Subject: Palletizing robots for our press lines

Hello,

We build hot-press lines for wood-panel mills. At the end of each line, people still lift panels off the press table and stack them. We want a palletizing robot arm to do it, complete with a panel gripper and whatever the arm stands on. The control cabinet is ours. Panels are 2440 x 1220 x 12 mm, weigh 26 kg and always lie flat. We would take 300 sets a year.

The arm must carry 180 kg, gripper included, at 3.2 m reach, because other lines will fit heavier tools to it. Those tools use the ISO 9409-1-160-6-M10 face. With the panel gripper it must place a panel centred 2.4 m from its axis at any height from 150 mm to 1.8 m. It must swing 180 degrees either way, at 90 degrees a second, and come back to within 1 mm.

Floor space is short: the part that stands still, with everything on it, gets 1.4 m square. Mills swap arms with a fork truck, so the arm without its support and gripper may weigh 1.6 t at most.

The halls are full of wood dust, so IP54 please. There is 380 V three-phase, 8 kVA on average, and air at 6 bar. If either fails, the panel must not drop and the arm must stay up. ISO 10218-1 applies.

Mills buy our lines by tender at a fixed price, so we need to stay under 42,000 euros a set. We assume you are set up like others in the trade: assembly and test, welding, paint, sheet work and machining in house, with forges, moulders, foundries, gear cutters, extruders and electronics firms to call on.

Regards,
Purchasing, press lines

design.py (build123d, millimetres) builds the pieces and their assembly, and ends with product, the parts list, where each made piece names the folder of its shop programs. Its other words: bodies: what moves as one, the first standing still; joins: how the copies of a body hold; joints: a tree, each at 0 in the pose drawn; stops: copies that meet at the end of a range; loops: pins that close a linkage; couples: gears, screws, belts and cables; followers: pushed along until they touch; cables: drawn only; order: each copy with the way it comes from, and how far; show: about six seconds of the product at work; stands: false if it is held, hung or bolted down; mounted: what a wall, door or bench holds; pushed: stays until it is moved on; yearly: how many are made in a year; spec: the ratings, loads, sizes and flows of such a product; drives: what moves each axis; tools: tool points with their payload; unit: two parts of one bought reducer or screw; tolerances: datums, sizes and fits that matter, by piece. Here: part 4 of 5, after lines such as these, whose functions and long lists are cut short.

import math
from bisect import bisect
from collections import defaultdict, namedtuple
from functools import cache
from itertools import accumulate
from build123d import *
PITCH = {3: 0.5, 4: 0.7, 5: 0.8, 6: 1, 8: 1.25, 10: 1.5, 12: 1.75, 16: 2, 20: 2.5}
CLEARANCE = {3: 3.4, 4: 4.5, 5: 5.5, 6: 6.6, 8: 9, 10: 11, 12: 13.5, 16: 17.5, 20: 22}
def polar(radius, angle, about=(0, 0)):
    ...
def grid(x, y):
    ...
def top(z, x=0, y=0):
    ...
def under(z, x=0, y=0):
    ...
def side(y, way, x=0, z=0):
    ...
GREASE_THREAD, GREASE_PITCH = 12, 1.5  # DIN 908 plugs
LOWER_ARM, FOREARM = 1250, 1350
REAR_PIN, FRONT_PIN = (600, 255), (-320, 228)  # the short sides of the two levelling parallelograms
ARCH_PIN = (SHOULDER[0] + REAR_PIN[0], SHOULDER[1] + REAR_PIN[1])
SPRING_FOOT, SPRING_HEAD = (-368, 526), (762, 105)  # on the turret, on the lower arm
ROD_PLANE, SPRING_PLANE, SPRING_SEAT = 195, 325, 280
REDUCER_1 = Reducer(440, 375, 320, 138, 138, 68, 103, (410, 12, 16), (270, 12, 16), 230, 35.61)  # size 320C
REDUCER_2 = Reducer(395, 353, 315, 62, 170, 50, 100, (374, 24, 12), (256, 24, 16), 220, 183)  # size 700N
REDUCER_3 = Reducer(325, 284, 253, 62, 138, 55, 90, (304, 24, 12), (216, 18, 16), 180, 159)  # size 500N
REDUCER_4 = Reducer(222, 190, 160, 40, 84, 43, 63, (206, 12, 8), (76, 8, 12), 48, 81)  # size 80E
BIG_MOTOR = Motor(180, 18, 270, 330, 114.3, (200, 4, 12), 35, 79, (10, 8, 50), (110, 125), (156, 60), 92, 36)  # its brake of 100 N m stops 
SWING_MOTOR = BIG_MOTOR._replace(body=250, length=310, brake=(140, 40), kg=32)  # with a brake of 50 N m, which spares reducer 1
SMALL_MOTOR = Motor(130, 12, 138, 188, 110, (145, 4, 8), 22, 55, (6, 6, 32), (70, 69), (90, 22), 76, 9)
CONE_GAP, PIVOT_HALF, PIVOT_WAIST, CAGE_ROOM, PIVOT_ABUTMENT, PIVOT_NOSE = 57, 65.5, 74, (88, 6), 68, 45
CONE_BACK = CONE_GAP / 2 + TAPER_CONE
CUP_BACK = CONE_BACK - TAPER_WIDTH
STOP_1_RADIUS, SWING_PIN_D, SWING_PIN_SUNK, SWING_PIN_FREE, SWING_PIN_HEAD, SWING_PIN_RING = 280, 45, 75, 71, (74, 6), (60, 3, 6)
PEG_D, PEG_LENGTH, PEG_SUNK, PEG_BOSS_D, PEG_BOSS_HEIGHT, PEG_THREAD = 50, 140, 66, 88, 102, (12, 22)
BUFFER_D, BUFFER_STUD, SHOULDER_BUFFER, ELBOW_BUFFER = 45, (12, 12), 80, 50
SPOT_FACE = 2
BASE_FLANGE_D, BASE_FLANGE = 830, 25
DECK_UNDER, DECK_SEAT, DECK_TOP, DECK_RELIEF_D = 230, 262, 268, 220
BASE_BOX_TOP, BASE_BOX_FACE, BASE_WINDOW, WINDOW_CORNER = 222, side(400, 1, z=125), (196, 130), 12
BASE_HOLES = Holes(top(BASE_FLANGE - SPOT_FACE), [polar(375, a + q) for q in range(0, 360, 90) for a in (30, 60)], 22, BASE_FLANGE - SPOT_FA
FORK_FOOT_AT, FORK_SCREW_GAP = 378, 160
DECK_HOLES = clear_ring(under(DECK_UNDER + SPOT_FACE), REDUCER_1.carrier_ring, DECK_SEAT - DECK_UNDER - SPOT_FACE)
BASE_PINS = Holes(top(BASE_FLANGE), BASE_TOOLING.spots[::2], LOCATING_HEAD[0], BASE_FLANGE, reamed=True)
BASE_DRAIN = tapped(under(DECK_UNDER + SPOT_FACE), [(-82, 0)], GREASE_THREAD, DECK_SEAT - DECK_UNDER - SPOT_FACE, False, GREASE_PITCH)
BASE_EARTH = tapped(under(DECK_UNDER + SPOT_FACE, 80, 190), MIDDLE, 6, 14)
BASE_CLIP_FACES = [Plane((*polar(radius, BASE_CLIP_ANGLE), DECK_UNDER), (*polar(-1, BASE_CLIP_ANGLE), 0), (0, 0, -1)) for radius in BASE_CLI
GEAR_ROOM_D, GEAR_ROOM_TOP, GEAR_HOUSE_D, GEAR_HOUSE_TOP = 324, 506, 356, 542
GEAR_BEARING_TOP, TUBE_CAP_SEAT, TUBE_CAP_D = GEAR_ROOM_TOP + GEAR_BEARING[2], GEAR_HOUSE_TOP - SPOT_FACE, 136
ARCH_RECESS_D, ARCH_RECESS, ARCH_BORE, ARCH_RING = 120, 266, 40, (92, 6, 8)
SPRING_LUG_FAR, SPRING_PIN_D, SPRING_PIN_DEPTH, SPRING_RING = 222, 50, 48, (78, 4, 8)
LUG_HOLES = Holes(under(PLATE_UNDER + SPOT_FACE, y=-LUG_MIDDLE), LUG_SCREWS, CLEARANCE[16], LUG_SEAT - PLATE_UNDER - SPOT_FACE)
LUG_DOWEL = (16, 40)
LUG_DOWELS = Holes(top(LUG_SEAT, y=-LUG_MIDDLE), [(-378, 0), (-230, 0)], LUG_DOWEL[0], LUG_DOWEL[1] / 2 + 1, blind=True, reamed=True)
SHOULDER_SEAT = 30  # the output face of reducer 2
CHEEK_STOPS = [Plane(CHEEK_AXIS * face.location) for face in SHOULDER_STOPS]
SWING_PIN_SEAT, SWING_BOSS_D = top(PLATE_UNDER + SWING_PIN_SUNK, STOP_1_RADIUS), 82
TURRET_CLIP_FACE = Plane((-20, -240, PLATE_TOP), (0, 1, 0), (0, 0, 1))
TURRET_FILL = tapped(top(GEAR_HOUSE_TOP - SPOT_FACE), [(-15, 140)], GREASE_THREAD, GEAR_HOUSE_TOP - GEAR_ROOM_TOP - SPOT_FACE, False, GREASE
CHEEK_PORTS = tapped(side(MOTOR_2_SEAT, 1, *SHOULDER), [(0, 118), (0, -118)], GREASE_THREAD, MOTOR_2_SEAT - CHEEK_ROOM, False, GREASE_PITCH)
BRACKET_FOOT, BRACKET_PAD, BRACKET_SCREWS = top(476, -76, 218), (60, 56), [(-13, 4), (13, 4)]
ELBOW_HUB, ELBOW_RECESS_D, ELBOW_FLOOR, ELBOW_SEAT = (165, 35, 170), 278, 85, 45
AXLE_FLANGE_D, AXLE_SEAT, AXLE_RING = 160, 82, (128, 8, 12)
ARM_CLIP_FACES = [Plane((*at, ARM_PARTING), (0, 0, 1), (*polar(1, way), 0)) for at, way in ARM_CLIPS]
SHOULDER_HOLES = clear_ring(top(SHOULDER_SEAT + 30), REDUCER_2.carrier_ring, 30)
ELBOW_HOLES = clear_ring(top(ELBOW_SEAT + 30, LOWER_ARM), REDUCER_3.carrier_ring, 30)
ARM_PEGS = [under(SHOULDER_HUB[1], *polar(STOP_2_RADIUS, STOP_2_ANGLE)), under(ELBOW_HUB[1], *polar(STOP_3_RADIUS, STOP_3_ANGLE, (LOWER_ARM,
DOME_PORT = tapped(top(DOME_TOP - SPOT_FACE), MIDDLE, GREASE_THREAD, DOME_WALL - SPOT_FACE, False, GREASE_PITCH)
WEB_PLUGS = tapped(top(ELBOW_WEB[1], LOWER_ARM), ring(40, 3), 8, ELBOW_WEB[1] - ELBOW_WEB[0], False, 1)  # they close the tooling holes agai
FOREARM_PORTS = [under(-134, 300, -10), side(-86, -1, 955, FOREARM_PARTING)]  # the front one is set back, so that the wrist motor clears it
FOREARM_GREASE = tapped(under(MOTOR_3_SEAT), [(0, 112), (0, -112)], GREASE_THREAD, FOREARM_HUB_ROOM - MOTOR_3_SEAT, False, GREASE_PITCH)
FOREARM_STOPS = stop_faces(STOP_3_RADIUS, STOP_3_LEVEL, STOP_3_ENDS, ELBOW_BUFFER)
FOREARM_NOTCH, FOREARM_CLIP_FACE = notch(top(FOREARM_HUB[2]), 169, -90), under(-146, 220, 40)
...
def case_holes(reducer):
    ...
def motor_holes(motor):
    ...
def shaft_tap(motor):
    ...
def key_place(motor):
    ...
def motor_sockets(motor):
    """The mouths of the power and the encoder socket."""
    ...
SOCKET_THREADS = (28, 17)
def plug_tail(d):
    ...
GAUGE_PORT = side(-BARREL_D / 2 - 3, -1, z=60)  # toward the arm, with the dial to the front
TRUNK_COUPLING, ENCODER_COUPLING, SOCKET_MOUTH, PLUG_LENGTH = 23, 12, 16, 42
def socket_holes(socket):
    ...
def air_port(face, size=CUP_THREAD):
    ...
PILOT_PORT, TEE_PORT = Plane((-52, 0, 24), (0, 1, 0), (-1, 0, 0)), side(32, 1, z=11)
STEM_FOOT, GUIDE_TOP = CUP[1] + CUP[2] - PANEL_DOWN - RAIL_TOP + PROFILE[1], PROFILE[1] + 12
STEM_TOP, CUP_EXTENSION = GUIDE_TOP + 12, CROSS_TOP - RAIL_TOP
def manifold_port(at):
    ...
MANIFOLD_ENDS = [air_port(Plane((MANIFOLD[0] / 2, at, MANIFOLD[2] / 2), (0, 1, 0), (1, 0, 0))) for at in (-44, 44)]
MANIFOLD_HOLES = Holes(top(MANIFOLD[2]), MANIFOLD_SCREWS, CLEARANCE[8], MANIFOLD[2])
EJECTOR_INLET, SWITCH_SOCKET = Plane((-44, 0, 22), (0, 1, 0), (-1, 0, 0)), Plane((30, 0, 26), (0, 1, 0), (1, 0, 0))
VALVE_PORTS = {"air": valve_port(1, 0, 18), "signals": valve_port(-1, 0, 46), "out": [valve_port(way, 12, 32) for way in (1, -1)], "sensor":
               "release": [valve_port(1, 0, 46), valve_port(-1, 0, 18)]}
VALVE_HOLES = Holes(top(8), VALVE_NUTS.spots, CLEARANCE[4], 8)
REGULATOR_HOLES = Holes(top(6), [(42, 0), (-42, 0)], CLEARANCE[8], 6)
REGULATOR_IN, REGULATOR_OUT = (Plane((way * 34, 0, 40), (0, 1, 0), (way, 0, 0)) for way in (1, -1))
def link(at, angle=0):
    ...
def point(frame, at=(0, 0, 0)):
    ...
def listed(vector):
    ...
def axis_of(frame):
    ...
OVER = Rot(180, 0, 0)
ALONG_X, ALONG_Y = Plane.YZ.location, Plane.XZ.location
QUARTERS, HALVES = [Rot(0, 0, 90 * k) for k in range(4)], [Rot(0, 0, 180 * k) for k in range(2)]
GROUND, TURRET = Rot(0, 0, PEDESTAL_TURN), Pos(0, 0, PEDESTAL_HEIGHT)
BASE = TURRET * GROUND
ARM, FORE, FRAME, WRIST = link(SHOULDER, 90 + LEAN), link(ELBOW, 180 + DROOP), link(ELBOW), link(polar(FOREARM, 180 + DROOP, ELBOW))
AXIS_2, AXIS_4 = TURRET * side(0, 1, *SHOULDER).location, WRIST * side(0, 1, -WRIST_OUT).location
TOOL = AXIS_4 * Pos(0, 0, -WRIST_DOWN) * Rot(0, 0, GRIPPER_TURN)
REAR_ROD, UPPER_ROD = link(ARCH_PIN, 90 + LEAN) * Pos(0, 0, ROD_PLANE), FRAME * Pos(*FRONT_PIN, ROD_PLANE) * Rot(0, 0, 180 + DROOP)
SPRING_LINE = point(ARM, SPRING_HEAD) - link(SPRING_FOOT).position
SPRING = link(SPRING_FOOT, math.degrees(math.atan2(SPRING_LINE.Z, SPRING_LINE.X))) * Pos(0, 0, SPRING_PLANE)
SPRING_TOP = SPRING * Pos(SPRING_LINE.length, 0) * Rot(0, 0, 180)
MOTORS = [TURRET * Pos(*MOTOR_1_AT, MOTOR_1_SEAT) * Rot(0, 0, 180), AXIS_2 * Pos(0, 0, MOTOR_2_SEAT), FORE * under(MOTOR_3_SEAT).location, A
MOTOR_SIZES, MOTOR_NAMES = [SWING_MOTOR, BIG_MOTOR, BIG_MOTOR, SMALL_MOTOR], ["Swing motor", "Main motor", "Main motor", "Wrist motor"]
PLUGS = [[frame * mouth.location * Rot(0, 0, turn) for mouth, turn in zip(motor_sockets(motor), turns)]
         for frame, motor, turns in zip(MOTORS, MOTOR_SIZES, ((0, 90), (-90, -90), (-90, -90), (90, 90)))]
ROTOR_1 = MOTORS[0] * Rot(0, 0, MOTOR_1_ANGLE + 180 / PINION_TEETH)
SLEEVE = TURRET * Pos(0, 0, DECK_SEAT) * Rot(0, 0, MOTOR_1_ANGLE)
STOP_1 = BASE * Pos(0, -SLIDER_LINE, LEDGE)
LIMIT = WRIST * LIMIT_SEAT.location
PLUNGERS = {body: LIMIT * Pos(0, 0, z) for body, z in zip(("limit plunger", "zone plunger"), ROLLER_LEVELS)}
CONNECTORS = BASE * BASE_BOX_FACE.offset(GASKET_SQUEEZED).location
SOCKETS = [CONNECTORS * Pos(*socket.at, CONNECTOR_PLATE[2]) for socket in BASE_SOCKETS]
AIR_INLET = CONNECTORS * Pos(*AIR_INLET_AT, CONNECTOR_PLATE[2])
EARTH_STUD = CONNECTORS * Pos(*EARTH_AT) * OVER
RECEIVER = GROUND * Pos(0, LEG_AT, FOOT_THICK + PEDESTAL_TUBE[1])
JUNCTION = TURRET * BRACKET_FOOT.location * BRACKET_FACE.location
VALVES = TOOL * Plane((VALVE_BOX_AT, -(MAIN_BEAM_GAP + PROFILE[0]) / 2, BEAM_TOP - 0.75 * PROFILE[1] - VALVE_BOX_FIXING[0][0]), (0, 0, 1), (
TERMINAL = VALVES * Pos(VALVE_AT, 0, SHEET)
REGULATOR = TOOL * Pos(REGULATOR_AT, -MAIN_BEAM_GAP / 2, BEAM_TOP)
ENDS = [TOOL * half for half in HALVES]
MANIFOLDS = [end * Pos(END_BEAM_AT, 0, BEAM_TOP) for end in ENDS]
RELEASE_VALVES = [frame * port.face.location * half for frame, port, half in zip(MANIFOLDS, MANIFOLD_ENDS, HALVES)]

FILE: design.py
TEES = [frame * port.face.offset(RELEASE_VALVE).location for frame, port in zip(MANIFOLDS, MANIFOLD_ENDS)]
EJECTORS = [valve * Pos(0, 0, RELEASE_VALVE + BRANCH_TEE + VACUUM_CHECK) for valve in RELEASE_VALVES]
RESERVOIRS = [end * side((MAIN_BEAM_GAP - PROFILE[0]) / 2, -1, RESERVOIR_AT, BEAM_TOP - 0.75 * PROFILE[1]).location for end in ENDS]
SUPPLY = RECEIVER * RECEIVER_INLET.location
BOX_SOCKETS = [JUNCTION * place for holes in (TRUNK_TAP, ENCODER_TAPS) for place in places(holes)]
SWITCHES = [frame * port.face.location * Rot(0, 0, 90) for frame, port in zip(MANIFOLDS, MANIFOLD_ENDS[::-1])]


# ---------------------------------------------------------------- The order of assembly, which also notes each copy's place and body

PLACES, BODIES, JOINS, GROUPS = defaultdict(list), defaultdict(list), [], []
PAINTED = "Painted screw"


def last(name):
    return f"{name}-{len(PLACES[name])}"


def note(name, body, place):
    PLACES[name].append(place)
    BODIES[body].append(last(name))
    return last(name)


def placed(name, piece):
    return [place * piece for place in PLACES[name]]


def bring(names, frame, travel):
    """The copies come in along the frame's z; from below if the travel is negative."""
    return {"put": names, "from": axis_of(frame if travel > 0 else frame * OVER), "travel": abs(travel)}


def fit(name, body, frames, travel, join=None, way=None):
    frames = frames if isinstance(frames, list) else [frames]
    names = [note(name, body, frame) for frame in frames]
    JOINS.extend([copy, *join] for copy in names if join)
    return bring(names, frames[0] if way is None else way, travel)


def group(name, frame, travel, *steps):
    GROUPS.append({"group": name, "steps": list(steps)})
    return bring(["@" + name], frame, travel)


def on(frame, holes):
    return [frame * place for place in places(holes)]


def screws(long, body, frame, holes, kind="Screw", clear=5):
    thread = max(size for size in PITCH if size <= holes.d - (not holes.pitch) * 0.1)
    return fit(f"{kind} M{thread}x{long}", body, on(frame, holes), long + clear)


def grease_plugs(body, frame, holes):
    return fit("Sealing ring", body, on(frame, holes), 10), fit("Grease plug", body, [port * Pos(0, 0, SEALING_RING[2]) for port in on(frame, holes)], 16)


def washers(frame, holes):
    """They spread the load over the lips of a profile's slot. Gives the step, and the holes as seen from the washers' faces."""
    return fit("Washer", "gripper", on(frame, holes), 10), holes._replace(face=holes.face.offset(WASHER[2]))


def clinch_nuts(box, body, frame, holes):
    return fit("Clinch nut", body, [hole * Pos(0, 0, -SHEET) * OVER for hole in on(frame, holes)], 5, (box, "press"))


def clamps(body, frame, *faces, name="Cable clamp"):
    return [fit(name, body, frame * face.location, 16) for face in faces]


def spigot_ring(d, body, frame, travel):
    return fit(f"O-ring {d - 2 * GROOVE_DEPTH:g}x{CORD}", body, frame, travel)


def end_washer(body, frame):
    return fit("End washer", body, frame, 15), fit("Screw M12x25", body, frame * Pos(0, 0, END_WASHER[2]), 27)


def stop_peg(body, frame, mouth):
    peg = frame * mouth.offset(-PEG_SUNK).location
    return fit("Stop peg", body, peg, PEG_SUNK + 10), fit("Screw M12x140", body, peg * Pos(0, 0, STOP_PEG.bore[0][1]), 160)


def buffers(name, body, frame, faces):
    return [fit(name, body, frame * face.location, BUFFER_STUD[1] + 2) for face in faces]


def reducer_steps(axis, reducer, case, carrier, *more):
    """case and carrier are (body, frame)."""
    name, names = f"Reducer {axis}", list(more)
    for part, race, (body, frame) in (("case", "outer", case), ("carrier", "inner", carrier)):
        names += [note(f"{name} {part}", body, frame), *(note(f"{name} bearing {race} ring", body, frame * Pos(0, 0, z)) for z in main_bearing_size(reducer)[1])]
    return ({"put": names}, spigot_ring(reducer.body_d, case[0], case[1] * Pos(0, 0, reducer.flange_to + CASE_GROOVE), 120),
            fit(f"O-ring {reducer.seal}x{CORD}", carrier[0], carrier[1] * Pos(0, 0, GROOVE_DEPTH - CORD / 2), -20))


def motor_steps(axis, body):
    frame, motor, spinning = MOTORS[axis - 1], MOTOR_SIZES[axis - 1], f"rotor {axis}"
    name, rotor = MOTOR_NAMES[axis - 1], ROTOR_1 if axis == 1 else frame
    key = rotor * key_place(motor).location
    steps = [{"put": [*(note(f"{name} {part}", body, frame) for part in ("case", "stator", "brake", "encoder")), note(f"{name} rotor", spinning, rotor)]},
             spigot_ring(motor.spigot, body, frame * Pos(0, 0, MOTOR_GROOVE), -100), fit("Wrist motor key" if motor is SMALL_MOTOR else "Main motor key", spinning, key, 15)]
    end = rotor * Pos(0, 0, -motor.shaft_length - 1)
    if axis == 1:
        steps += [fit("Pinion", spinning, end, -80), *end_washer(spinning, end * OVER)]
    else:
        steps += [fit(f"Reducer {axis} input gear", spinning, rotor, -80), fit(f"Screw M{motor.ring[2]}x30", spinning, end * Pos(0, 0, -INPUT_GEAR_END) * OVER, 35)]
    return (group(f"motor {axis}", frame, 130, *steps), screws(22 if motor is SMALL_MOTOR else 35, body, frame, motor_holes(motor)),
            *(fit(plug, body, place, 14) for plug, place in zip(("Power plug", "Encoder plug"), PLUGS[axis - 1])))


def pivot_steps(housing, shaft, outer, inner, middle):
    """Bearings, spacers, shims and seals go into a housing; the seals keep the cones in their cups until the shaft's nose picks them up."""
    sides = [middle * OVER, middle]
    far, near = (bring([note("Pivot bearing cup", outer, frame * Pos(0, 0, CUP_BACK)), note("Pivot bearing cone", inner, frame * Pos(0, 0, CUP_BACK))], frame, 70) for frame in sides)
    JOINS.extend([*([step["put"][0], housing, "press"] for step in (far, near)), [far["put"][1], shaft, "press"]])
    spacers = [fit("Bearing spacer", inner, frame * Pos(0, 0, SHIM[2] / 2), 130, way=middle) for frame in sides]
    return (far, spacers[0], fit("Shim ring", inner, middle * Pos(0, 0, -SHIM[2] / 2), 130), spacers[1], near,
            *(fit("Pivot seal", outer, frame * Pos(0, 0, PIVOT_HALF) * OVER, -40, (housing, "press")) for frame in sides))


def rod_step(name, frame, centres, pinned_to):
    body, steps = name.lower(), [fit(name, name.lower(), frame * ALONG_X * Pos(0, 0, ROD_TUBE_FROM), 10)]
    for end, holder, kind in zip((frame, frame * Pos(centres, 0) * Rot(0, 0, 180)), pinned_to, ("Rod", "Left-hand rod")):
        steps.append(group(f"{body} end at {holder}", end * ALONG_X, -60, {"put": [note(f"{kind} end", body, end), note(f"{kind} end ball", holder, end)]},
                           fit(f"{kind} lock nut", body, end * ALONG_X * Pos(0, 0, ROD_TUBE_FROM - ROD_NUT[1]), 70)))
    return group(body, frame * ALONG_Y, 250, *steps)


def rod_pin(body, frame):
    return fit("Rod pin", body, frame, -110), *end_washer(body, frame * Pos(0, 0, length(ROD_PIN) + 1))


def balancer_pin(body, frame):
    pin = frame * Pos(0, 0, SPRING_SEAT - SPRING_PIN_DEPTH)
    return fit("Balancer pin", body, pin, 60), screws(25, body, pin, SPRING_PIN_HOLES)


def eye_steps(body, holder, frame):
    eye = frame * Rot(0, 0, -90) * Pos(0, 0, -EYE_THICK / 2)
    bearing = eye * Pos(0, 0, EYE_SEAT)
    return (fit("Balancer eye", body, eye, -50, way=frame * ALONG_X), bring([note("Eye bearing outer ring", body, bearing), note("Eye bearing inner ring", holder, bearing)], eye, 50),
            fit("Circlip", body, bearing * Pos(0, 0, EYE_BEARING[2]), 20), screws(40, body, eye, PINCH_HOLES))


def lid_steps(name, body, box, size):
    lid = box * Pos(0, 0, size[2] + SHEET) * OVER * Rot(0, 0, 90)
    return fit(name, body, lid, -size[2] - 10), screws(8, body, lid, lid_holes(size)._replace(d=CLEARANCE[4]))


def cover_steps(gasket, cover, body, face, holes, long, path=None):
    squeezed = face * Pos(0, 0, GASKET_SQUEEZED)
    steps = [fit(gasket, body, face, 20), fit(cover, body, squeezed, 20)]
    return *({"put": step["put"], "path": path} if path else step for step in steps), screws(long, body, squeezed, holes)


def pedestal_steps():
    steps = [fit("Pedestal foot", "frame", GROUND, 10), fit("Pedestal leg", "frame", [GROUND * quarter * Pos(-LEG_AT, LEG_AT, FOOT_THICK) * HALVES[1] for quarter in QUARTERS], 50)]
    legs = steps[1]["put"]
    for welded_to, z in (("Pedestal foot-1", PEDESTAL_TUBE[1] / 2), ("Pedestal top-1", LEG_LENGTH - PEDESTAL_TUBE[1] / 2)):
        for k, quarter in enumerate(QUARTERS):
            name = "Receiver rail" if len(steps) == 2 else "Pedestal rail"
            steps.append(fit(name, "frame", GROUND * quarter * Pos(-RAIL_LENGTH / 2, LEG_AT, FOOT_THICK + z) * ALONG_X, -100, way=GROUND * quarter * ALONG_Y))
            JOINS.extend([*pair, "weld"] for pair in ((last(name), welded_to), (last(name), legs[k]), (last(name), legs[k - 1]), (legs[k], welded_to)))
    return (*steps, fit("Pedestal top", "frame", BASE * Pos(0, 0, -PEDESTAL_TOP), 50), fit("Floor anchor", "frame", on(GROUND, ANCHOR_HOLES), 20),
            *(fit(name, "frame", BASE * Pos(*spot) * Rot(0, 0, 45), 20, ("Pedestal top-1", "press")) for name, spot in zip(("Locating pin", "Flattened pin"), BASE_PINS.spots)),
            fit("Air receiver", "frame", RECEIVER, -300, way=GROUND * ALONG_Y), screws(16, "frame", RECEIVER, RECEIVER_HOLES),
            fit("Non-return valve", "frame", SUPPLY, 15), fit("Shut-off valve", "frame", SUPPLY * Pos(0, 0, CHECK_VALVE), 15))


def base_steps():
    guide = BASE * under(DECK_UNDER + SPOT_FACE).location
    steps = [group("base", BASE, 100, fit("Base", "frame", BASE, 10), *grease_plugs("frame", BASE, BASE_DRAIN), fit("Toothed washer", "frame", on(BASE, BASE_EARTH), 10),
                   screws(12, "frame", BASE * Pos(0, 0, -TOOTHED_WASHER[2]), BASE_EARTH), *clamps("frame", BASE, *BASE_CLIP_FACES),
                   fit("Cable tube", "frame", BASE * Pos(0, 0, DECK_UNDER + SPOT_FACE - CABLE_TUBE.outside[0][1]), -340, ("Base-1", "press")),
                   fit("Cable guide", "frame", guide, 20), screws(35, "frame", guide, GUIDE_HOLES)), screws(45, "frame", BASE, BASE_HOLES)]
    for k, half in enumerate(HALVES):
        foot = BASE * half * side(FORK_FOOT[2] / 2, -1, FORK_FOOT_AT, BASE_FLANGE + FORK_FOOT[1] / 2).location
        pocket = BASE * half * side(FORK_LENGTH / 2, -1, FORK_FOOT_AT + (FORK_FOOT[0] + FORK_TUBE[0]) / 2, FORK_LEVEL).location
        steps += [group(f"fork pocket {k + 1}", BASE, 100, fit("Fork foot", "frame", foot, 10), fit("Fork pocket", "frame", pocket, 30, (last("Fork foot"), "weld"), pocket * ALONG_X)),
                  screws(100, "frame", foot, FORK_FOOT_HOLES)]
    cushions = [STOP_1 * half * Pos(STOP_POCKET[0] / 2 - STOP_CUSHION[0], 0, STOP_POCKET[2] / 2) * ALONG_X for half in HALVES]
    return (*steps, fit("Stop slider", "stop slider", STOP_1, 30),
            group("stop", STOP_1, 90, fit("Stop housing", "frame", STOP_1, 10), fit("Stop cushion", "frame", cushions, -30, ("Stop housing-1", "glue"), STOP_1)), screws(65, "frame", STOP_1, STOP_HOUSING_HOLES))


def connector_steps():
    between_legs = [[0, 0, -150], listed(point(GROUND, (PEDESTAL_WIDTH, 0, 0)))]
    return (fit("Connector gasket", "frame", BASE * BASE_BOX_FACE.location, 20),
            group("connectors", CONNECTORS, 40, fit("Connector plate", "frame", CONNECTORS, 20),
                  *(step for socket, frame in zip(BASE_SOCKETS, SOCKETS) for step in (fit(socket.name, "frame", frame, 30), screws(10, "frame", frame, socket_holes(socket)))),
                  fit("Air inlet", "frame", AIR_INLET, 30), screws(16, "frame", CONNECTORS, EARTH_TAP),
                  fit("Toothed washer", "frame", EARTH_STUD, 12), fit("Earth nut", "frame", EARTH_STUD * Pos(0, 0, TOOTHED_WASHER[2]), 12)),
            screws(20, "frame", CONNECTORS, CONNECTOR_HOLES[0]), *cover_steps("Hatch gasket", "Hatch cover", "frame", BASE * under(-PEDESTAL_TOP).location, HATCH_HOLES, 14, between_legs))

def turret_steps():
    case, gear = TURRET * Pos(0, 0, DECK_SEAT), SLEEVE * Pos(0, 0, GEAR_UNDER - DECK_SEAT)
    bearing, cap, pin = TURRET * Pos(0, 0, GEAR_ROOM_TOP), TURRET * Pos(0, 0, TUBE_CAP_SEAT), TURRET * SWING_PIN_SEAT.offset(SWING_PIN_HEAD[1]).location * OVER
    return (group("turret", TURRET, 320, fit("Turret", "turret", TURRET, 10),
                  bring([note("Gear bearing outer ring", "turret", bearing), note("Gear bearing inner ring", "centre gear", bearing)], TURRET, -170),
                  group("reducer 1", TURRET, -170, *reducer_steps(1, REDUCER_1, ("turret", case), ("frame", case * GROUND), note("Reducer 1 input sleeve", "centre gear", SLEEVE)),
                        fit("Centre gear", "centre gear", gear, 60), screws(30, "centre gear", gear, GEAR_HOLES)),
                  screws(60, "turret", case, case_holes(REDUCER_1)), *buffers("Shoulder buffer", "turret", TURRET, CHEEK_STOPS), *clamps("turret", TURRET, TURRET_CLIP_FACE)),
            screws(55, "frame", BASE, DECK_HOLES), fit("Swing stop pin", "turret", pin, -length(SWING_PIN)), screws(16, "turret", pin, SWING_PIN_HOLES),
            fit("Tube seal", "turret", cap * OVER, -30, ("Turret-1", "press")), fit("Tube cap", "turret", cap, 20), screws(14, "turret", cap, TUBE_CAP_HOLES, clear=100),
            fit("Cable seal", "turret", cap * Pos(0, 0, CABLE_SEAL_AT), 35, ("Tube cap-1", "press")),
            *grease_plugs("turret", TURRET, TURRET_FILL), *grease_plugs("turret", TURRET, CHEEK_PORTS), *motor_steps(1, "turret"))


def junction_steps():
    bracket, board = TURRET * BRACKET_FOOT.location, JUNCTION * BOARD_TAPS.face.location
    mouths = [socket * Pos(0, 0, SOCKET_MOUTH) for socket in BOX_SOCKETS]
    first, second = map(Vector, POWER_IN_TUBE)
    return (fit("Box bracket", "turret", bracket, 30), screws(25, "turret", bracket, BRACKET_HOLES),
            group("junction box", JUNCTION, 80, fit("Junction box", "turret", JUNCTION, 10), fit("Trunk socket", "turret", BOX_SOCKETS[0], 15), fit("Box socket", "turret", BOX_SOCKETS[1:], 15)),
            fit("Bonded seal", "turret", on(JUNCTION, JUNCTION_HOLES), 70), screws(16, "turret", JUNCTION * Pos(0, 0, BONDED_SEAL[2]), JUNCTION_HOLES),
            fit("Encoder board", "turret", board, 70), screws(8, "turret", board, BOARD_HOLES),
            *cover_steps("Lid seal", "Junction lid", "turret", JUNCTION * Pos(0, 0, JUNCTION_BOX[2]), LID_HOLES, 12),
            fit("Trunk plug", "turret", mouths[0], 12), fit("Box plug", "turret", mouths[1:], 12),
            {"put": [note("Cable tie", "turret", TURRET * Plane((first + second) / 2, first - second).offset(z).location) for z in TIE_LEVELS], "in_place": "tied"})


def lower_arm_steps():
    case = AXIS_2 * Pos(0, 0, -SHOULDER_SEAT)
    return (group("reducer 2", case, -190, *reducer_steps(2, REDUCER_2, ("turret", case), ("lower arm", ARM * under(SHOULDER_SEAT).location))), screws(70, "turret", case, case_holes(REDUCER_2)),
            group("lower arm", ARM, 300, fit("Lower arm", "lower arm", ARM, 10), *stop_peg("lower arm", ARM, ARM_PEGS[0]), *stop_peg("lower arm", ARM, ARM_PEGS[1]),
                  *clamps("lower arm", ARM, *ARM_CLIP_FACES, name="Twin clamp"), *grease_plugs("lower arm", ARM, DOME_PORT), fit("Taper plug", "lower arm", on(ARM, WEB_PLUGS), 12)),
            screws(55, "lower arm", ARM, SHOULDER_HOLES, PAINTED), *motor_steps(2, "turret"))


def forearm_steps():
    case, covers = FORE * under(ELBOW_SEAT).location, []
    for port in (FORE * face.location for face in FOREARM_PORTS):
        for half in HALVES:
            covers += [fit("Port cover", "forearm", port * half, 20), screws(12, "forearm", port * half, PORT_COVER_HOLES)]
        covers.append(fit("Grommet", "forearm", port * Pos(0, 0, SHEET), 15))
    return (group("forearm", FORE, -120, fit("Forearm", "forearm", FORE, 10), *buffers("Elbow buffer", "forearm", FORE, FOREARM_STOPS), *clamps("forearm", FORE, FOREARM_CLIP_FACE, name="Twin clamp"), *grease_plugs("forearm", FORE, FOREARM_GREASE),
                  group("reducer 3", case, -160, *reducer_steps(3, REDUCER_3, ("forearm", case), ("lower arm", ARM * under(ELBOW_SEAT, LOWER_ARM).location))),
                  screws(55, "forearm", case, case_holes(REDUCER_3)), *pivot_steps("Forearm-1", "Wrist shaft-1", "forearm", "wrist", WRIST), *covers),
            screws(55, "lower arm", ARM, ELBOW_HOLES, PAINTED), *motor_steps(3, "forearm"))


def triangle_steps():
    axle, cap = ARM * Pos(LOWER_ARM, 0, AXLE_SEAT), ARM * Pos(LOWER_ARM, 0, TRIANGLE_PIVOT + CONE_BACK)
    cover = cap * ELBOW_CAP_TAPS.face.location
    return (fit("Elbow axle", "lower arm", axle, 100), screws(35, "lower arm", axle, AXLE_HOLES),
            group("triangle", FRAME, 130, fit("Triangle", "triangle", FRAME, 10), *pivot_steps("Triangle-1", "Elbow axle-1", "triangle", "lower arm", FRAME * Pos(0, 0, TRIANGLE_PIVOT))),
            fit("Elbow cap", "lower arm", cap, 40), fit("Screw M16x35", "lower arm", cap * Pos(0, 0, ELBOW_CAP.bore[1][1]), 60),
            fit("Elbow cover", "lower arm", cover, 10), screws(8, "lower arm", cover, ELBOW_COVER_HOLES, PAINTED))


def wrist_steps():
    case, adapter = AXIS_4 * Pos(0, 0, CARRIER_4_FACE), AXIS_4 * Pos(0, 0, ADAPTER_UNDER)
    shaft, cap = WRIST * Pos(0, 0, -EAR_OUTSIDE - SHAFT_FLANGE), WRIST * Pos(0, 0, CONE_BACK)
    return (group("wrist", WRIST * ALONG_X, -200, fit("Wrist housing", "wrist", WRIST, 10), *clamps("wrist", WRIST, WRIST_CLIP_FACE, EAR_CLIP_FACE),
                  bring([note("Limit switch", "wrist", LIMIT), *(note("Limit switch plunger", *plunger) for plunger in PLUNGERS.items())], WRIST * ALONG_Y, -120),
                  fit("Large washer", "wrist", on(WRIST, LIMIT_HOLES), 10), screws(50, "wrist", WRIST * Pos(0, 0, -LARGE_WASHER[2]), LIMIT_HOLES._replace(d=CLEARANCE[4])),
                  group("reducer 4", case, 140, *reducer_steps(4, REDUCER_4, ("wrist", case), ("gripper", TOOL * Pos(0, 0, FLANGE_THICK)))),
                  fit("Motor adapter", "wrist", adapter, 80), screws(90, "wrist", adapter, ADAPTER_HOLES), *grease_plugs("wrist", adapter, ADAPTER_PORTS),
                  fit("Tool flange", "gripper", TOOL, -30), screws(30, "gripper", TOOL, FLANGE_HOLES), *grease_plugs("gripper", TOOL, FLANGE_DRAIN)),
            fit("Wrist shaft", "wrist", shaft, -230), screws(25, "wrist", shaft, WRIST_SHAFT_HOLES),
            fit("Wrist cap", "wrist", cap, 110), fit("Screw M16x100", "wrist", cap * Pos(0, 0, WRIST_CAP.bore[1][1]), 135),
            fit("Blanking cap", "wrist", cap * Pos(0, 0, length(WRIST_CAP)), 12, ("Wrist cap-1", "press")))


def linkage_steps():
    arch, guard = TURRET * side(-ARCH_RECESS - ARCH_FLANGE, 1, *ARCH_PIN).location, SPRING_TOP * ALONG_X * Pos(0, 0, EYE_REACH)
    arch_end, barrel = arch * Pos(0, 0, length(ARCH_ROD_PIN) + 1), SPRING * ALONG_X * Pos(0, 0, EYE_REACH)
    return (rod_step("Rear rod", REAR_ROD, LOWER_ARM, ("turret", "triangle")), fit("Arch pin", "turret", arch, -170), screws(20, "turret", arch, ARCH_PIN_HOLES, PAINTED),
            fit("Arch sleeve", "turret", arch_end * OVER, -70), *end_washer("turret", arch_end), *rod_pin("triangle", FRAME * under(BALL_NEAR + PIN_GRIP + PIN_HEAD, *REAR_PIN).location),
            rod_step("Upper rod", UPPER_ROD, FOREARM, ("triangle", "wrist")), *rod_pin("triangle", FRAME * under(BALL_NEAR + PIN_GRIP + PIN_HEAD, *FRONT_PIN).location),
            *rod_pin("wrist", WRIST * Pos(*FRONT_PIN, BALL_FAR - PIN_GRIP - PIN_HEAD)),
            fit("Lug dowel", "turret", on(TURRET * Pos(0, 0, -LUG_DOWEL[1] / 2), LUG_DOWELS), 25, ("Turret-1", "press")),
            fit("Balancer lug", "turret", TURRET, 30), screws(50, "turret", TURRET, LUG_HOLES), *balancer_pin("turret", link(SPRING_FOOT)), *balancer_pin("lower arm", ARM * Pos(*SPRING_HEAD)),
            group("balancer", SPRING, 60, {"put": [note("Gas spring barrel", "balancer barrel", barrel), note("Gas spring rod", "balancer rod", barrel)]},
                  fit("Pressure gauge", "balancer barrel", barrel * GAUGE_PORT.location, 12),
                  group("guard", guard, -400, fit("Guard cap", "balancer rod", guard, 10), fit("Guard tube", "balancer rod", guard * Pos(0, 0, GUARD_CAP.outside[0][1]), 30, ("Guard cap-1", "weld"))),
                  *eye_steps("balancer barrel", "turret", SPRING), *eye_steps("balancer rod", "lower arm", SPRING_TOP)),
            *end_washer("turret", SPRING * Pos(0, 0, EYE_BEARING[2] / 2)), *end_washer("lower arm", SPRING_TOP * Pos(0, 0, EYE_BEARING[2] / 2)))


def slot_nuts(frames, travel):
    return fit("Slot nut", "gripper", frames, travel, way=frames[0] * ALONG_X)


def cup_steps(stem, extended):
    """A level compensator with its flow valve and its cup; they slide as a body of their own."""
    body, foot = f"cup {len(PLACES['Stem guide']) + 1}", stem * Pos(0, 0, STEM_FOOT)
    cup = foot * Pos(0, 0, -CUP_EXTENSION * extended)
    steps = [bring([note("Stem guide", "gripper", stem), note("Stem plunger", body, stem)], stem, -STEM_TOP - 5), fit("Stem nut", "gripper", stem * Pos(0, 0, PROFILE[1]), 30),
             fit("Flow valve", body, stem * Pos(0, 0, STEM_TOP), 10)]
    if extended:
        steps.append(fit("Cup extension", body, foot * OVER, 15))
    return *steps, bring([note("Cup fitting", body, cup), note("Suction cup", body, cup)], cup, -15)


def cup_beam_steps(name, hanger, end, x, level, holes):
    """A cross beam with its cups hangs under the frame on two tubes."""
    beam_at = end * Pos(x, 0, level - PROFILE[1] / 2) * ALONG_Y
    stems = [place * OVER for place in on(beam_at, holes[1])]
    washed, faces = washers(beam_at, holes[0])
    if hanger == "Short":
        bolts = [washed, screws(round(BEAM_TOP - level + SLOT_REACH, -1), "gripper", beam_at, faces)]
    else:
        bolts = [fit("Tie rod", "gripper", [place * Pos(0, 0, SLOT_REACH) for place in on(beam_at, holes[0])], TIE_ROD), washed, fit("Nut M8", "gripper", on(beam_at, faces), 15)]
    return (fit(f"{hanger} hanger", "gripper", [place * OVER * Pos(0, 0, PROFILE[1]) for place in on(beam_at, holes[0])], -20), fit(name, "gripper", beam_at, -20, way=end),
            *bolts, *(step for stem in stems for step in cup_steps(stem, level == CROSS_TOP)))


def gripper_steps():
    plate_at, drum_at, hub_at = TOOL * Pos(0, 0, BEAM_TOP), TOOL * Pos(0, 0, -GRIP_HUB_HEIGHT), TOOL * Pos(0, 0, -GRIP_HUB_HEIGHT - GRIP_SPIGOT)
    middle, below = BEAM_TOP - PROFILE[1] / 2, BEAM_TOP - PROFILE[1]
    nuts = [*(plate_at * Pos(*spot) for spot in GRIP_PLATE_HOLES[0].spots), *(REGULATOR * Pos(*spot) for spot in REGULATOR_HOLES.spots),
            *(TOOL * Pos(*spot, below) * OVER for spot in grid(2 * CUP_RAIL_AT, MAIN_BEAM_GAP)), *(VALVES * Pos(*spot) * Rot(0, 0, 90) for spot in VALVE_BOX_FIXING),
            *(tank * Pos(*spot) for tank in RESERVOIRS for spot in RESERVOIR_HOLES.spots)]
    steps = [fit("Gripper plate", "gripper", plate_at, 10), fit("Main beam", "gripper", [end * Pos(0, MAIN_BEAM_GAP / 2, middle) * ALONG_X for end in ENDS], -20, way=TOOL),
             slot_nuts(nuts, MAIN_BEAM), screws(25, "gripper", plate_at, GRIP_PLATE_HOLES[0]), *clamps("gripper", plate_at, GRIP_CLIP_FACE),
             fit("Coil drum", "gripper", drum_at, 10), screws(12, "gripper", drum_at, COIL_DRUM_HOLES[0])]
    for tank in RESERVOIRS:
        steps += [fit("Vacuum reservoir", "gripper", tank, 20), screws(14, "gripper", tank, RESERVOIR_HOLES)]
    for end, manifold, release, tee, ejector, switch in zip(ENDS, MANIFOLDS, RELEASE_VALVES, TEES, EJECTORS, SWITCHES):
        beam_at = end * Pos(END_BEAM_AT, 0, middle) * ALONG_Y
        nuts = [*(manifold * Pos(*spot) for spot in MANIFOLD_SCREWS), *(end * Pos(END_BEAM_AT, way * SHORT_HANGER_GAP / 2, below) * OVER for way in (1, -1))]
        washed, faces = washers(beam_at, END_BEAM_HOLES)
        steps += [fit("End beam", "gripper", beam_at, 20, way=end * ALONG_X), washed, screws(60, "gripper", beam_at, faces), slot_nuts([nut_at * Rot(0, 0, 90) for nut_at in nuts], END_BEAM),
                  *cup_beam_steps("Cross beam", "Short", end, END_BEAM_AT, CROSS_TOP, CROSS_BEAM_HOLES), *cup_beam_steps("Long cross beam", "Long", end, CUP_RAIL_AT, RAIL_TOP, CUP_RAIL_HOLES),
                  fit("Manifold", "gripper", manifold, 20), screws(35, "gripper", manifold, MANIFOLD_HOLES),
                  fit("Release valve", "gripper", release, 15), fit("Branch tee", "gripper", tee, 15),
                  fit("Vacuum check valve", "gripper", ejector * Pos(0, 0, -VACUUM_CHECK), 15), fit("Ejector", "gripper", ejector, 15), fit("Vacuum switch", "gripper", switch, 15)]
    steps += [fit("Regulator", "gripper", REGULATOR, 90), screws(16, "gripper", REGULATOR, REGULATOR_HOLES),
              group("valve box", VALVES, 20, fit("Valve box", "gripper", VALVES, 10), *(clinch_nuts("Valve box-1", "gripper", VALVES, holes) for holes in (VALVE_NUTS, lid_nuts(VALVE_BOX)))),
              screws(12, "gripper", VALVES, VALVE_BOX_HOLES[0]),
              fit("Valve terminal", "gripper", TERMINAL, 130), screws(12, "gripper", TERMINAL, VALVE_HOLES), *(fit("Grommet", "gripper", VALVES * wall.location, 12) for wall in VALVE_BOX_WALLS),
              *lid_steps("Valve box lid", "gripper", VALVES, VALVE_BOX),
              fit("Dowel", "gripper", drum_at * Pos(*GRIP_PLATE_DOWEL.spots[0], -DOWEL[1] / 2), 20, ("Gripper plate-1", "press")), fit("Gripper hub", "gripper", hub_at, 20),
              fit("Dowel", "gripper", TOOL * Pos(*FLANGE_DOWEL.spots[0], -DOWEL[1] / 2), 20, ("Gripper hub-1", "press"))]
    return group("gripper", TOOL, -40, *steps), screws(65, "gripper", plate_at, GRIP_PLATE_HOLES[1]), fit("Wood panel", "gripper", TOOL * Pos(0, 0, -PANEL_DOWN), -50)


STEPS = [*pedestal_steps(), *base_steps(), *turret_steps(), *lower_arm_steps(), *forearm_steps(), *triangle_steps(), *wrist_steps(), *linkage_steps(),
         *motor_steps(4, "wrist"), *junction_steps(), *connector_steps(), *gripper_steps()]


# ---------------------------------------------------------------- Cables and hoses. A way is a list of (body, point, heading).

def run(body, frame, corners, bend=65):
    """Straight runs between the corners; each bend begins and ends so far from its corner, at most."""
    corners = [corner if isinstance(corner, Vector) else point(frame, corner) for corner in corners]
    legs = [b - a for a, b in zip(corners, corners[1:])]
    room = [leg.length / (1 if k in (0, len(legs) - 1) else 2) - 2 for k, leg in enumerate(legs)]
    points = [(body, corners[0], legs[0].normalized())]
    for k, corner in enumerate(corners[1:-1]):
        before, after, reach = legs[k].normalized(), legs[k + 1].normalized(), min(bend, *room[k:k + 2])
        crown = corner + (after - before) * (reach / (2 + (before + after).length))
        points += [(body, corner - before * reach, before), (body, crown, (before + after).normalized()), (body, corner + after * reach, after)]
    return [*points, (body, corners[-1], legs[-1].normalized())]


def curve(body, frame, points, headings, steps):
    """A smooth way through the points, with a heading at each end."""
    path = frame * Edge.make_spline([Vector(at) for at in points], headings, scale=False)
    return [(body, path @ (k / steps), path % (k / steps)) for k in range(steps + 1)]


def beside(points, across, u, v):
    """The way of one cable in a bundle, which doesn't twist."""
    shifted = []
    for (_, _, before), (body, at, heading) in zip([points[0], *points], points):
        across -= (before + heading) * (across.dot(heading) / (1 + before.dot(heading)))
        shifted.append((body, at + across * u + heading.cross(across) * v, heading))
    return shifted


def out_of(port, straight):
    return [port.position, point(port, (0, 0, straight))]


def into(port, straight):
    return out_of(port, straight)[::-1]


def cable(d, finish, points):
    return {"d": d, "finish": finish, "through": [[body, listed(at), listed(heading)] for body, at, heading in points]}

def robot_cables():
    power, encoder = ([plugs[k] * plug_tail(SOCKET_THREADS[k]).location for plugs in PLUGS] for k in range(2))
    cap_top = TUBE_CAP_SEAT + length(TUBE_CAP)
    base_loop = curve("frame", BASE, [(*polar(radius, angle), z) for radius, angle, z in BASE_LOOP], [(0, 0, -1), (*polar(1, BASE_LOOP[-1][1] - 95), 0.2)], 12)

    def riser(start, spot):
        """From the connector plate through a clamp under the deck, round the loop, then up the tube of axis 1. start is (port, clamp, place in it)."""
        port, clamp, (u, v) = start
        held = run("frame", BASE * BASE_CLIP_FACES[clamp].location, [(u, -9, CLAMP_HEIGHT + v), (u, 9, CLAMP_HEIGHT + v)])
        slack = [(body, at, -heading) for body, at, heading in beside(base_loop, Vector(1, 0, 0), spot[0], -spot[1])[::-1]]
        return [("frame", port.position, Plane(port).z_dir), *held, *slack, ("turret", point(TURRET, (*spot, cap_top - CABLE_SEAL[1])), Vector(0, 0, 1))]

    def contact(socket, x):
        return SOCKETS[socket] * Pos(x, 0, -SOCKET_DEPTH) * OVER

    def coil(radius, v):
        """Down through the wrist's clamp, round the hub inside the drum, and out through the clamp on the gripper."""
        turns = []
        for k in range(COIL_STEPS + 1):
            angle, z = (a + (b - a) * k / COIL_STEPS for a, b in (COIL_SWEEP, COIL_LEVELS))
            place = TOOL * Rot(0, 0, angle) * Pos(radius, 0, z)
            turns.append(("gripper" if 2 * k > COIL_STEPS else "wrist", place.position, -Plane(place).y_dir))
        _, end, heading = turns.pop()
        low = CLAMP_HEIGHT - GRIP_HUB_HEIGHT
        way_out = run("gripper", TOOL * Rot(0, 0, COIL_EXIT), [end, end + heading * 10, (radius - 4, v, low), (COIL_DRUM[0] / 2 + 34, v, low)], 36)
        return run("wrist", WRIST * Pos(0, 0, -v), WRIST_DROP) + turns + way_out

    def from_box(socket, *corners):
        return run("turret", TURRET, [*out_of(BOX_SOCKETS[socket] * Pos(0, 0, SOCKET_MOUTH + PLUG_LENGTH), 46), *corners], 45)

    def to_board(socket):
        header = JUNCTION * BOARD_TAPS.face.location * Pos(*BOARD_PLUGS[socket], BOARD[2])
        return run("turret", TURRET, [*out_of(BOX_SOCKETS[socket] * Pos(0, 0, -TRUNK_TAP.depth) * OVER, 15), *into(header, 22)])

    first, third = (ARM * ARM_CLIP_FACES[k].location * Pos(0, 0, CLAMP_HEIGHT) for k in (0, -1))
    trunk = run("turret", TURRET, [(*BUNDLE_IN_TUBE, cap_top), *TURRET_LOOP, point(first, (0, CLAMP_LEADS[0], 0)), first.position], 135)[:-1]
    hose = run("turret", TURRET, [(*HOSE_IN_TUBE, cap_top), *HOSE_LOOP])
    for face in ARM_CLIP_FACES:
        for way, high in ((trunk, CLAMP_HEIGHT), (hose, CLAMP_HEIGHT + HOSE_BESIDE)):
            way += run("lower arm", ARM * face.location, [(0, 10, high), (0, -10, high)])
    held = [point(FORE * FOREARM_CLIP_FACE.location, (0, y, CLAMP_HEIGHT)) for y in (-10, 10)]
    swag = run("forearm", FORE, [trunk[-1][1], point(third, (0, CLAMP_LEADS[1], 0)), point(ARM, ELBOW_LOOP), *FOREARM_LOOP, held[1]], 135)[1:]
    swag = [("lower arm" if k < len(swag) // 2 else body, at, heading) for k, (body, at, heading) in enumerate(swag)]
    trunk += swag
    hose += beside(swag, Plane(third).z_dir, HOSE_BESIDE, 0)[:-4] + run("forearm", FORE, [at - Plane(FORE).z_dir * HOSE_BESIDE for at in held])
    ports = [FORE * face.location for face in FOREARM_PORTS]
    forearm = run("forearm", FORE, [*PORT_LOOP, *(point(ports[k], (0, 0, z)) for k, z in ((0, 110), (0, -84), (1, -72), (1, -20)))], 50)
    arc = run("wrist", WRIST, [point(ports[1], (0, 0, -12)), point(ports[1], (0, 0, 135)), *WRIST_ARC, point(WRIST * EAR_CLIP_FACE.location, (0, -12, CLAMP_HEIGHT))], 135)
    arc = [("forearm" if k < 4 else body, at, heading) for k, (body, at, heading) in enumerate(arc)]

    def up_the_arm(u, v, start=None, socket=None):
        """An encoder's cable comes from the junction box, and joins the conduit above the cap."""
        strand = beside(trunk, Vector(0, 1, 0), u, v)
        if start:
            return riser(start, tuple(strand[0][1])[:2]) + strand
        _, at, heading = strand[2]
        return from_box(socket, *((x, y, z + v) for x, y, z in ENCODER_WAYS[2]), at - heading * 70, at) + strand[3:]

    def to_the_wrist(u, v):
        return beside(forearm + arc, Vector(0, 1, 0), u, v)

    air, signals = (TERMINAL * VALVE_PORTS[name].location for name in ("air", "signals"))
    main_power = [riser((contact(0, x), 0, (u, 4.3)), spot) + run("turret", TURRET, [(*spot, cap_top), (*spot, TIE_LEVELS[0])])
                  + run("turret", TURRET, [(*spot, TIE_LEVELS[1]), *corners, *into(tail, 70)])
                  for x, u, spot, corners, tail in zip((9, -27), (7.5, -7.5), POWER_IN_TUBE, POWER_WAYS, power)]
    earth_stud, earth_screw = EARTH_STUD * Pos(0, 0, 10), BASE * BASE_EARTH.face.offset(TOOTHED_WASHER[2] + 6).location
    return [*(cable(14, "orange rubber", points) for points in main_power), cable(CONDUIT_D, "black plastic", trunk), cable(CONDUIT_D, "light grey plastic", arc),
            cable(14, "black rubber", up_the_arm(-7.5, 0, (contact(0, -9), 0, (0, -8.6))) + run("forearm", FORE, [*MOTOR_3_WAY, *into(power[2], 70)])),
            cable(10, "black rubber", up_the_arm(2.5, 8.5, (contact(0, 27), 1, (-6, -6))) + to_the_wrist(0, 6) + run("wrist", WRIST, into(power[3], 20))),
            cable(10, "black rubber", riser((contact(1, -18), 1, (-6, 7)), SIGNALS_IN_TUBE) + [(body, at, -heading) for body, at, heading in from_box(0, *SIGNAL_WAY, (*SIGNALS_IN_TUBE, cap_top))[::-1]]),
            cable(7, "black rubber", from_box(1, *ENCODER_WAYS[0], *into(encoder[0], 26))),
            cable(7, "black rubber", from_box(4, *ENCODER_WAYS[1], *into(encoder[1], 130))),
            cable(7, "black rubber", up_the_arm(10.5, 3.8, socket=2) + run("forearm", FORE * Pos(11, 0, 0), [*MOTOR_3_WAY, *into(encoder[2], 70)])),
            cable(7, "black rubber", up_the_arm(10.5, -3.8, socket=3) + to_the_wrist(8.5, 0) + run("wrist", WRIST, into(encoder[3], 20))),
            *(cable(4, "grey plastic", to_board(socket)) for socket in range(len(BOX_SOCKETS))),
            cable(5, "black rubber", up_the_arm(2.5, -8.5, (contact(1, 0), 1, (12, 1))) + to_the_wrist(8.5, 7.5) + run("wrist", WRIST, [*LIMIT_WAY, *into(LIMIT * LIMIT_LEAD.location, 40)])),
            cable(7, "grey rubber", up_the_arm(3.4, 0, (contact(1, 18), 1, (6, 7))) + to_the_wrist(-8.5, 0) + coil(COIL_RADII[1], 5.5) + run("gripper", TOOL, [*SIGNAL_FEED, *through_grommet(signals, 1.1)[::-1]])),
            cable(HOSE_D, "light grey plastic", riser((AIR_INLET * Pos(0, 0, -AIR_INLET_REACH) * OVER, 1, (6, -6)), HOSE_IN_TUBE) + hose + to_the_wrist(0, -6) + coil(COIL_RADII[0], -3.5)
                  + run("gripper", TOOL, into(REGULATOR * REGULATOR_IN.location, 10))),
            cable(HOSE_D, "light grey plastic", run("gripper", TOOL, [*out_of(REGULATOR * REGULATOR_OUT.location, 100), *VALVE_FEED, *through_grommet(air)[::-1]])),
            cable(HOSE_D, "light grey plastic", run("frame", BASE, [*out_of(RECEIVER * RECEIVER_OUTLET.location, 70), *into(AIR_INLET * Pos(0, 0, AIR_INLET_REACH), 130)], 120)),
            cable(5, "green rubber", run("frame", BASE, [*out_of(contact(0, 39), 35), *into(earth_stud, 41)])),
            cable(5, "green rubber", run("frame", BASE, [*out_of(earth_stud, 90), *into(earth_screw, 70)]))]


def through_grommet(port, out=1.45):
    """From a port of the valve terminal out of its box."""
    x, y, z = (TERMINAL.inverse() * port).position
    wall, level = math.copysign(VALVE_BOX[1] / 2, y), VALVE_BOX_WALLS[0].origin.Z - SHEET
    return [*out_of(port, 12), *(point(TERMINAL, (0.6 * x, share * wall, level + 0.6 * (z - level))) for share in (0.92, out))]


def gripper_lines():
    """Each of the two circuits has three cups at both ends of the panel, and can hold it level alone."""
    lines = []
    for k, (end, hand) in enumerate(zip(ENDS, (1, -1))):
        out, sensor, pilot = (through_grommet(TERMINAL * VALVE_PORTS[name][1 - k].location) for name in ("out", "sensor", "release"))
        ports = [MANIFOLDS[k] * manifold_port(hand * at).location for at in MANIFOLD_PORTS]
        past_drum = (LANE_END + 60, -hand * 200, -10)
        lines += [cable(8, "white plastic", run("gripper", TOOL, [*out, *into(EJECTORS[k] * EJECTOR_INLET.location, 116)], 100)),
                  cable(5, "black rubber", run("gripper", end * Pos(0, 0, -8), [*sensor, past_drum, *into(SWITCHES[k] * SWITCH_SOCKET.location, 30)])),
                  cable(6, "white plastic", run("gripper", end, [*pilot, past_drum, *into(RELEASE_VALVES[k] * PILOT_PORT.location, 85)])),
                  cable(8, "white plastic", run("gripper", end, [*out_of(TEES[k] * TEE_PORT.location, 55), *((x, hand * y, z) for x, y, z in RESERVOIR_WAY), *into(RESERVOIRS[k] * RESERVOIR_PORT.location, 90)]))]
        cups = [(CUP_RAIL_AT, hand * RAIL_CUPS[0], RAIL_TOP), (CUP_RAIL_AT, hand * RAIL_CUPS[2], RAIL_TOP), (END_BEAM_AT, hand * CROSS_CUPS[1], CROSS_TOP)]
        for lane, (near, far, (x, y, level)) in enumerate(zip((0, 4, 5), (1, 2, 3), cups)):
            valve_top, aside = level - PROFILE[1] + STEM_TOP + FLOW_VALVE, 10 * lane + 5
            along = [(LANE_END, aside, LANE_LEVEL), (-LANE_END, aside, LANE_LEVEL), (-LANE_END, aside, HOSE_CREST)]
            lines += [cable(8, "white plastic", run("gripper", end, [*out_of(ports[near], 130), (x, y, HOSE_CREST), (x, y, valve_top)], 120)),
                      cable(8, "white plastic", run("gripper", end, [*out_of(ports[far], 100), *along, (-x, -y, HOSE_CREST), (-x, -y, valve_top)], 120))]
    return lines


# ---------------------------------------------------------------- What is made and what is bought

def made(material, finish, *names):
    return {name: {"folder": name.lower().replace(" ", "_"), "material": material, "finish": finish} for name in names}


def bought(name, material, finish, grams, *threads):
    return {"bought": name, "material": material, "finish": finish, "grams": round(grams, 1), "threads": list(threads)}


def thread(male, d, pitch, z0, z1, frame=Pos()):
    return {"male": male, "d": d, "pitch": pitch, "from": listed(point(frame, (0, 0, z0))), "to": listed(point(frame, (0, 0, z1)))}


def threads_in(*patterns):
    return [thread(False, holes.d, holes.pitch, 0, -holes.depth, place) for holes in patterns for place in places(holes)]


def reducer_parts(axis, reducer, size, *grams):
    name, unit = f"Reducer {axis}", f"cycloidal RV reducer {size}, ratio {reducer.ratio}, with main bearings, oil seal and input gear"
    taps = {"case": [], "carrier": [carrier_taps(reducer)], "bearing outer ring": [], "bearing inner ring": [], **({"input sleeve": [SLEEVE_TAPS]} if axis == 1 else {"input gear": []})}
    return {f"{name} {part}": bought(unit, "steel", "blackened steel" if part == "case" else "steel", mass, *threads_in(*taps[part])) for part, mass in zip(taps, grams)}


def motor_parts(name, motor, unit):
    sockets = [thread(True, d, 1, 0, -10, mouth.location) for mouth, d in zip(motor_sockets(motor), SOCKET_THREADS)]
    shares = {"case": ("aluminium", BLACK, 0.27, sockets), "stator": ("steel", "copper", 0.32, []), "rotor": ("steel", "steel", 0.29, threads_in(shaft_tap(motor))),
              "brake": ("steel", "steel", 0.11, []), "encoder": ("aluminium", "black plastic", 0.01, [])}
    return {f"{name} {part}": bought(unit, material, finish, 1000 * share * motor.kg, *taps) for part, (material, finish, share, taps) in shares.items()}


def rod_end_parts(name, size, screw):
    unit = f"rod end bearing {size}, male {screw}"
    return {f"{name} end": bought(unit, "steel", "zinc steel", 792, thread(True, ROD_THREAD, ROD_PITCH, *ROD_END[3:], ALONG_X)),
            f"{name} end ball": bought(unit, "steel", "steel", 278),
            f"{name} lock nut": bought(f"thin nut ISO 8675 {screw}", "steel", "zinc steel", 130, thread(False, ROD_THREAD, ROD_PITCH, 0, ROD_NUT[1]))}


def box_connector(name, size, tap, coupling, socket_grams, plug_grams):
    return {f"{name} socket": bought(f"screened panel socket {size}, IP67, with leads", "brass", "nickel", socket_grams, thread(True, tap.d, tap.pitch, 0, -tap.depth), thread(True, coupling, 1, SOCKET_MOUTH, 6)),
            f"{name} plug": bought(f"screened straight plug {size}, keyed, IP67", "zinc", "nickel", plug_grams, thread(False, coupling, 1, 0, -8))}


def inline_part(name, material, grams, long):
    return bought(name, material, "nickel", grams, thread(True, *CUP_THREAD[:2], 0, -CUP_THREAD[2]), *threads_in(air_port(top(long))))


def cap_screws(name):
    return {"bought": f"ISO4762 {name.split()[-1]} class 12.9, coated with thread lock"}


def two_parts(unit, **parts):
    return {name.replace("_", " "): bought(unit, "steel", "steel", grams) for name, grams in parts.items()}


ORANGE, YELLOW, BLACK, BLUE, GREY = "#e8a838 paint", "#d8b414 paint", "#1c1c1c paint", "#1c2f9c paint", "light grey paint"
G_QUARTER = CUP_THREAD[:2]
BIG_SERVO = "AC servo motor, 180 flange, 400 V 7 kW 24 A, 44 N m rated, 110 N m peak, 3200 rpm at most, with 24 V brake {} N m, PTC thermal protector and 23-bit absolute encoder"
GAS_SPRING = "nitrogen gas spring with filling valve, 40 rod, 270 stroke, 16 kN extended at 127 bar"  # it is pinned on empty and filled in place
COMPENSATOR = f"level compensator M14 x 1, G1/4, with inner spring 6 to 18 N, {STEM_STROKE} stroke"
LIMIT_UNIT = "multiple safety limit switch, two roller plungers 12 apart, each with two positive-opening contacts, 24 V, IP67"
PIECES = {
    **made("ductile iron", ORANGE, "Turret", "Balancer lug", "Lower arm", "Forearm", "Wrist housing"),
    **made("ductile iron", BLACK, "Base"),
    **made("aluminium A356", ORANGE, "Triangle"),
    **made("mild steel S235", YELLOW, "Pedestal foot", "Pedestal leg", "Pedestal rail", "Receiver rail", "Pedestal top", "Hatch cover"),
    **made("mild steel S235", BLACK, "Fork foot", "Fork pocket", "Connector plate", "Box bracket"),
    **made("aluminium A356", BLACK, "Junction box"),
    **made("aluminium 5052-H32", BLACK, "Junction lid"),
    **made("aluminium 3003-H14", "aluminium", "Coil drum"),
    **made("mild steel S235", GREY, "Valve box", "Valve box lid"),
    **made("mild steel S235", ORANGE, "Port cover", "Elbow cover"),
    **made("structural steel S355", ORANGE, "Swing stop pin"),
    **made("mild steel S235", BLUE, "Guard tube", "Guard cap"),
    **made("structural steel S355", BLACK, "Rear rod", "Upper rod"),
    **made("structural steel S355", "zinc steel", "End washer"),
    **made("steel C45", "blackened steel", "Stop housing", "Cable tube", "Bearing spacer", "Arch sleeve", "Motor adapter", "Tool flange"),
    **made("steel C45", "zinc steel", "Balancer eye"),
    **made("steel C45", ORANGE, "Elbow cap", "Wrist cap"),
    **made("alloy steel 42CrMo4", "blackened steel", "Elbow axle", "Wrist shaft", "Balancer pin", "Stop slider", "Stop peg"),
    **made("alloy steel 42CrMo4", ORANGE, "Rod pin", "Arch pin"),
    **made("alloy steel 42CrMo4", "steel", "Centre gear"),
    **made("case-hardening steel 16MnCr5", "steel", "Pinion"),
    **made("aluminium 6061-T6", "aluminium", "Gripper hub", "Gripper plate", "Tube cap", "Cable guide"),
    **made("aluminium 6063-T6", "aluminium", "Main beam", "End beam", "Cross beam", "Long cross beam", "Short hanger", "Long hanger"),
    **made("rubber NBR", "black rubber", "Connector gasket", "Stop cushion", "Lid seal", "Hatch gasket"),
    **made("FR4", "green plastic", "Encoder board"),
    **{name: cap_screws(name) for name in PLACES if name.startswith("Screw")},
    **{name: {**cap_screws(name), "finish": ORANGE} for name in PLACES if name.startswith(PAINTED)},
    **{name: {"bought": name.replace("O-ring", "ORING")} for name in PLACES if name.startswith("O-ring")},
    "Tie rod": {"bought": f"ROD M8x{TIE_ROD} coated with thread lock"},
    "Nut M8": {"bought": "ISO4032 M8"},
    "Dowel": {"bought": "ISO2338 {}x{}".format(*DOWEL)},
    "Lug dowel": {"bought": "ISO2338 {}x{}".format(*LUG_DOWEL)},
    "Earth nut": {"bought": "ISO4032 M6"},
    "Washer": {"bought": "ISO7089 M8"},
    "Large washer": bought("heavy washer DIN 7349 M4, 12 x 1.6", "steel", "zinc steel", 1.2),
    "Clinch nut": {"bought": "CLINCH M4"},
    **reducer_parts(1, REDUCER_1, "320C", 26000, 44000, 600, 1060, 6700), **reducer_parts(2, REDUCER_2, "700N", 29000, 68000, 730, 1180, 1100),
    **reducer_parts(3, REDUCER_3, "500N", 15000, 38300, 480, 830, 1100), **reducer_parts(4, REDUCER_4, "80E", 3900, 7700, 170, 400, 300),
    **motor_parts("Main motor", BIG_MOTOR, BIG_SERVO.format(100)), **motor_parts("Swing motor", SWING_MOTOR, BIG_SERVO.format(50)),
    **motor_parts("Wrist motor", SMALL_MOTOR, "AC servo motor, 130 flange, 400 V 1.3 kW, 8.3 N m rated, 23 N m peak, 3000 rpm at most, with 24 V brake 12 N m, PTC thermal protector and 23-bit absolute encoder"),
    **{name: bought("parallel key DIN 6885 A {} x {} x {}".format(*key), "steel", "steel", 0.0075 * math.prod(key)) for name, key in (("Main motor key", BIG_MOTOR.key), ("Wrist motor key", SMALL_MOTOR.key))},
    **two_parts("taper roller bearing 30211, 55 x 100 x 22.75", Pivot_bearing_cup=231, Pivot_bearing_cone=469),
    **two_parts("deep groove ball bearing 6824, 120 x 150 x 16", Gear_bearing_outer_ring=230, Gear_bearing_inner_ring=340),
    **two_parts("sealed spherical roller bearing BS2-2208-2RS, 40 x 80 x 28", Eye_bearing_outer_ring=240, Eye_bearing_inner_ring=330),
    **rod_end_parts("Rod", "SA 30 T/K", "M30 x 2"), **rod_end_parts("Left-hand rod", "SAL 30 T/K", "M30 x 2 left-hand"),
    "Gas spring barrel": bought(GAS_SPRING, "steel", BLACK, 5200, thread(True, *SPRING_STUD[:2], 0, -SPRING_STUD[2]), *threads_in(air_port(GAUGE_PORT, FLOW_THREAD))),
    "Pressure gauge": bought("pressure gauge 40, 0 to 400 bar, glycerine-filled, with throttle, G1/8 below", "stainless steel 304", "steel", 110, thread(True, *FLOW_THREAD[:2], 0, -FLOW_THREAD[2])),
    "Gas spring rod": bought(GAS_SPRING, "steel", "chrome", 3500, thread(True, *SPRING_STUD[:2], 0, SPRING_STUD[2], Pos(0, 0, SPRING_LINE.length - 2 * EYE_REACH))),
    "Circlip": {**bought("internal circlip DIN 472 80 x 2.5", "spring steel", "blackened steel", 26), "flexible": True},
    "Pivot seal": bought("radial shaft seal 80 x 100 x 10", "rubber NBR", "black rubber", 62),
    "Shim ring": bought("shim ring DIN 988 56 x 72 x 1, or the pack that the pivot needs", "steel", "steel", 15),
    "Tube seal": bought("radial shaft seal 90 x 110 x 12", "rubber NBR", "black rubber", 83),
    "Grease plug": bought("screw plug DIN 908 M12 x 1.5", "steel", "zinc steel", 13, thread(True, GREASE_THREAD, GREASE_PITCH, 0, -12)),
    "Toothed washer": bought("toothed lock washer DIN 6798 A 6.4", "spring steel", "zinc steel", 0.35),
    "Sealing ring": bought("flat sealing ring DIN 7603 12 x 16 x 1.5", "copper", "copper", 1.1),
    "Taper plug": bought("taper screw plug DIN 906 M8 x 1", "steel", "zinc steel", 2.7, thread(True, WEB_PLUGS.d, WEB_PLUGS.pitch, 0, -8)),
    **{name: bought(f"single-use deformation damper, steel tube {BUFFER_D} x {high} with M12 stud, {rating}", "steel", ORANGE, grams, thread(True, BUFFER_STUD[0], PITCH[12], 0, -BUFFER_STUD[1]))
       for name, high, rating, grams in (("Shoulder buffer", SHOULDER_BUFFER, "6 kJ, 120 kN over 50 of stroke", 350), ("Elbow buffer", ELBOW_BUFFER, "2.5 kJ, 90 kN over 28 of stroke", 240))},
    "Limit switch": bought(LIMIT_UNIT, "zinc", BLACK, 150, *threads_in(LIMIT_TAPS)),
    "Limit switch plunger": bought(LIMIT_UNIT, "steel", "steel", 14),
    "Floor anchor": bought("bonded floor anchor M16 with washer and nut", "steel", "zinc steel", 115),
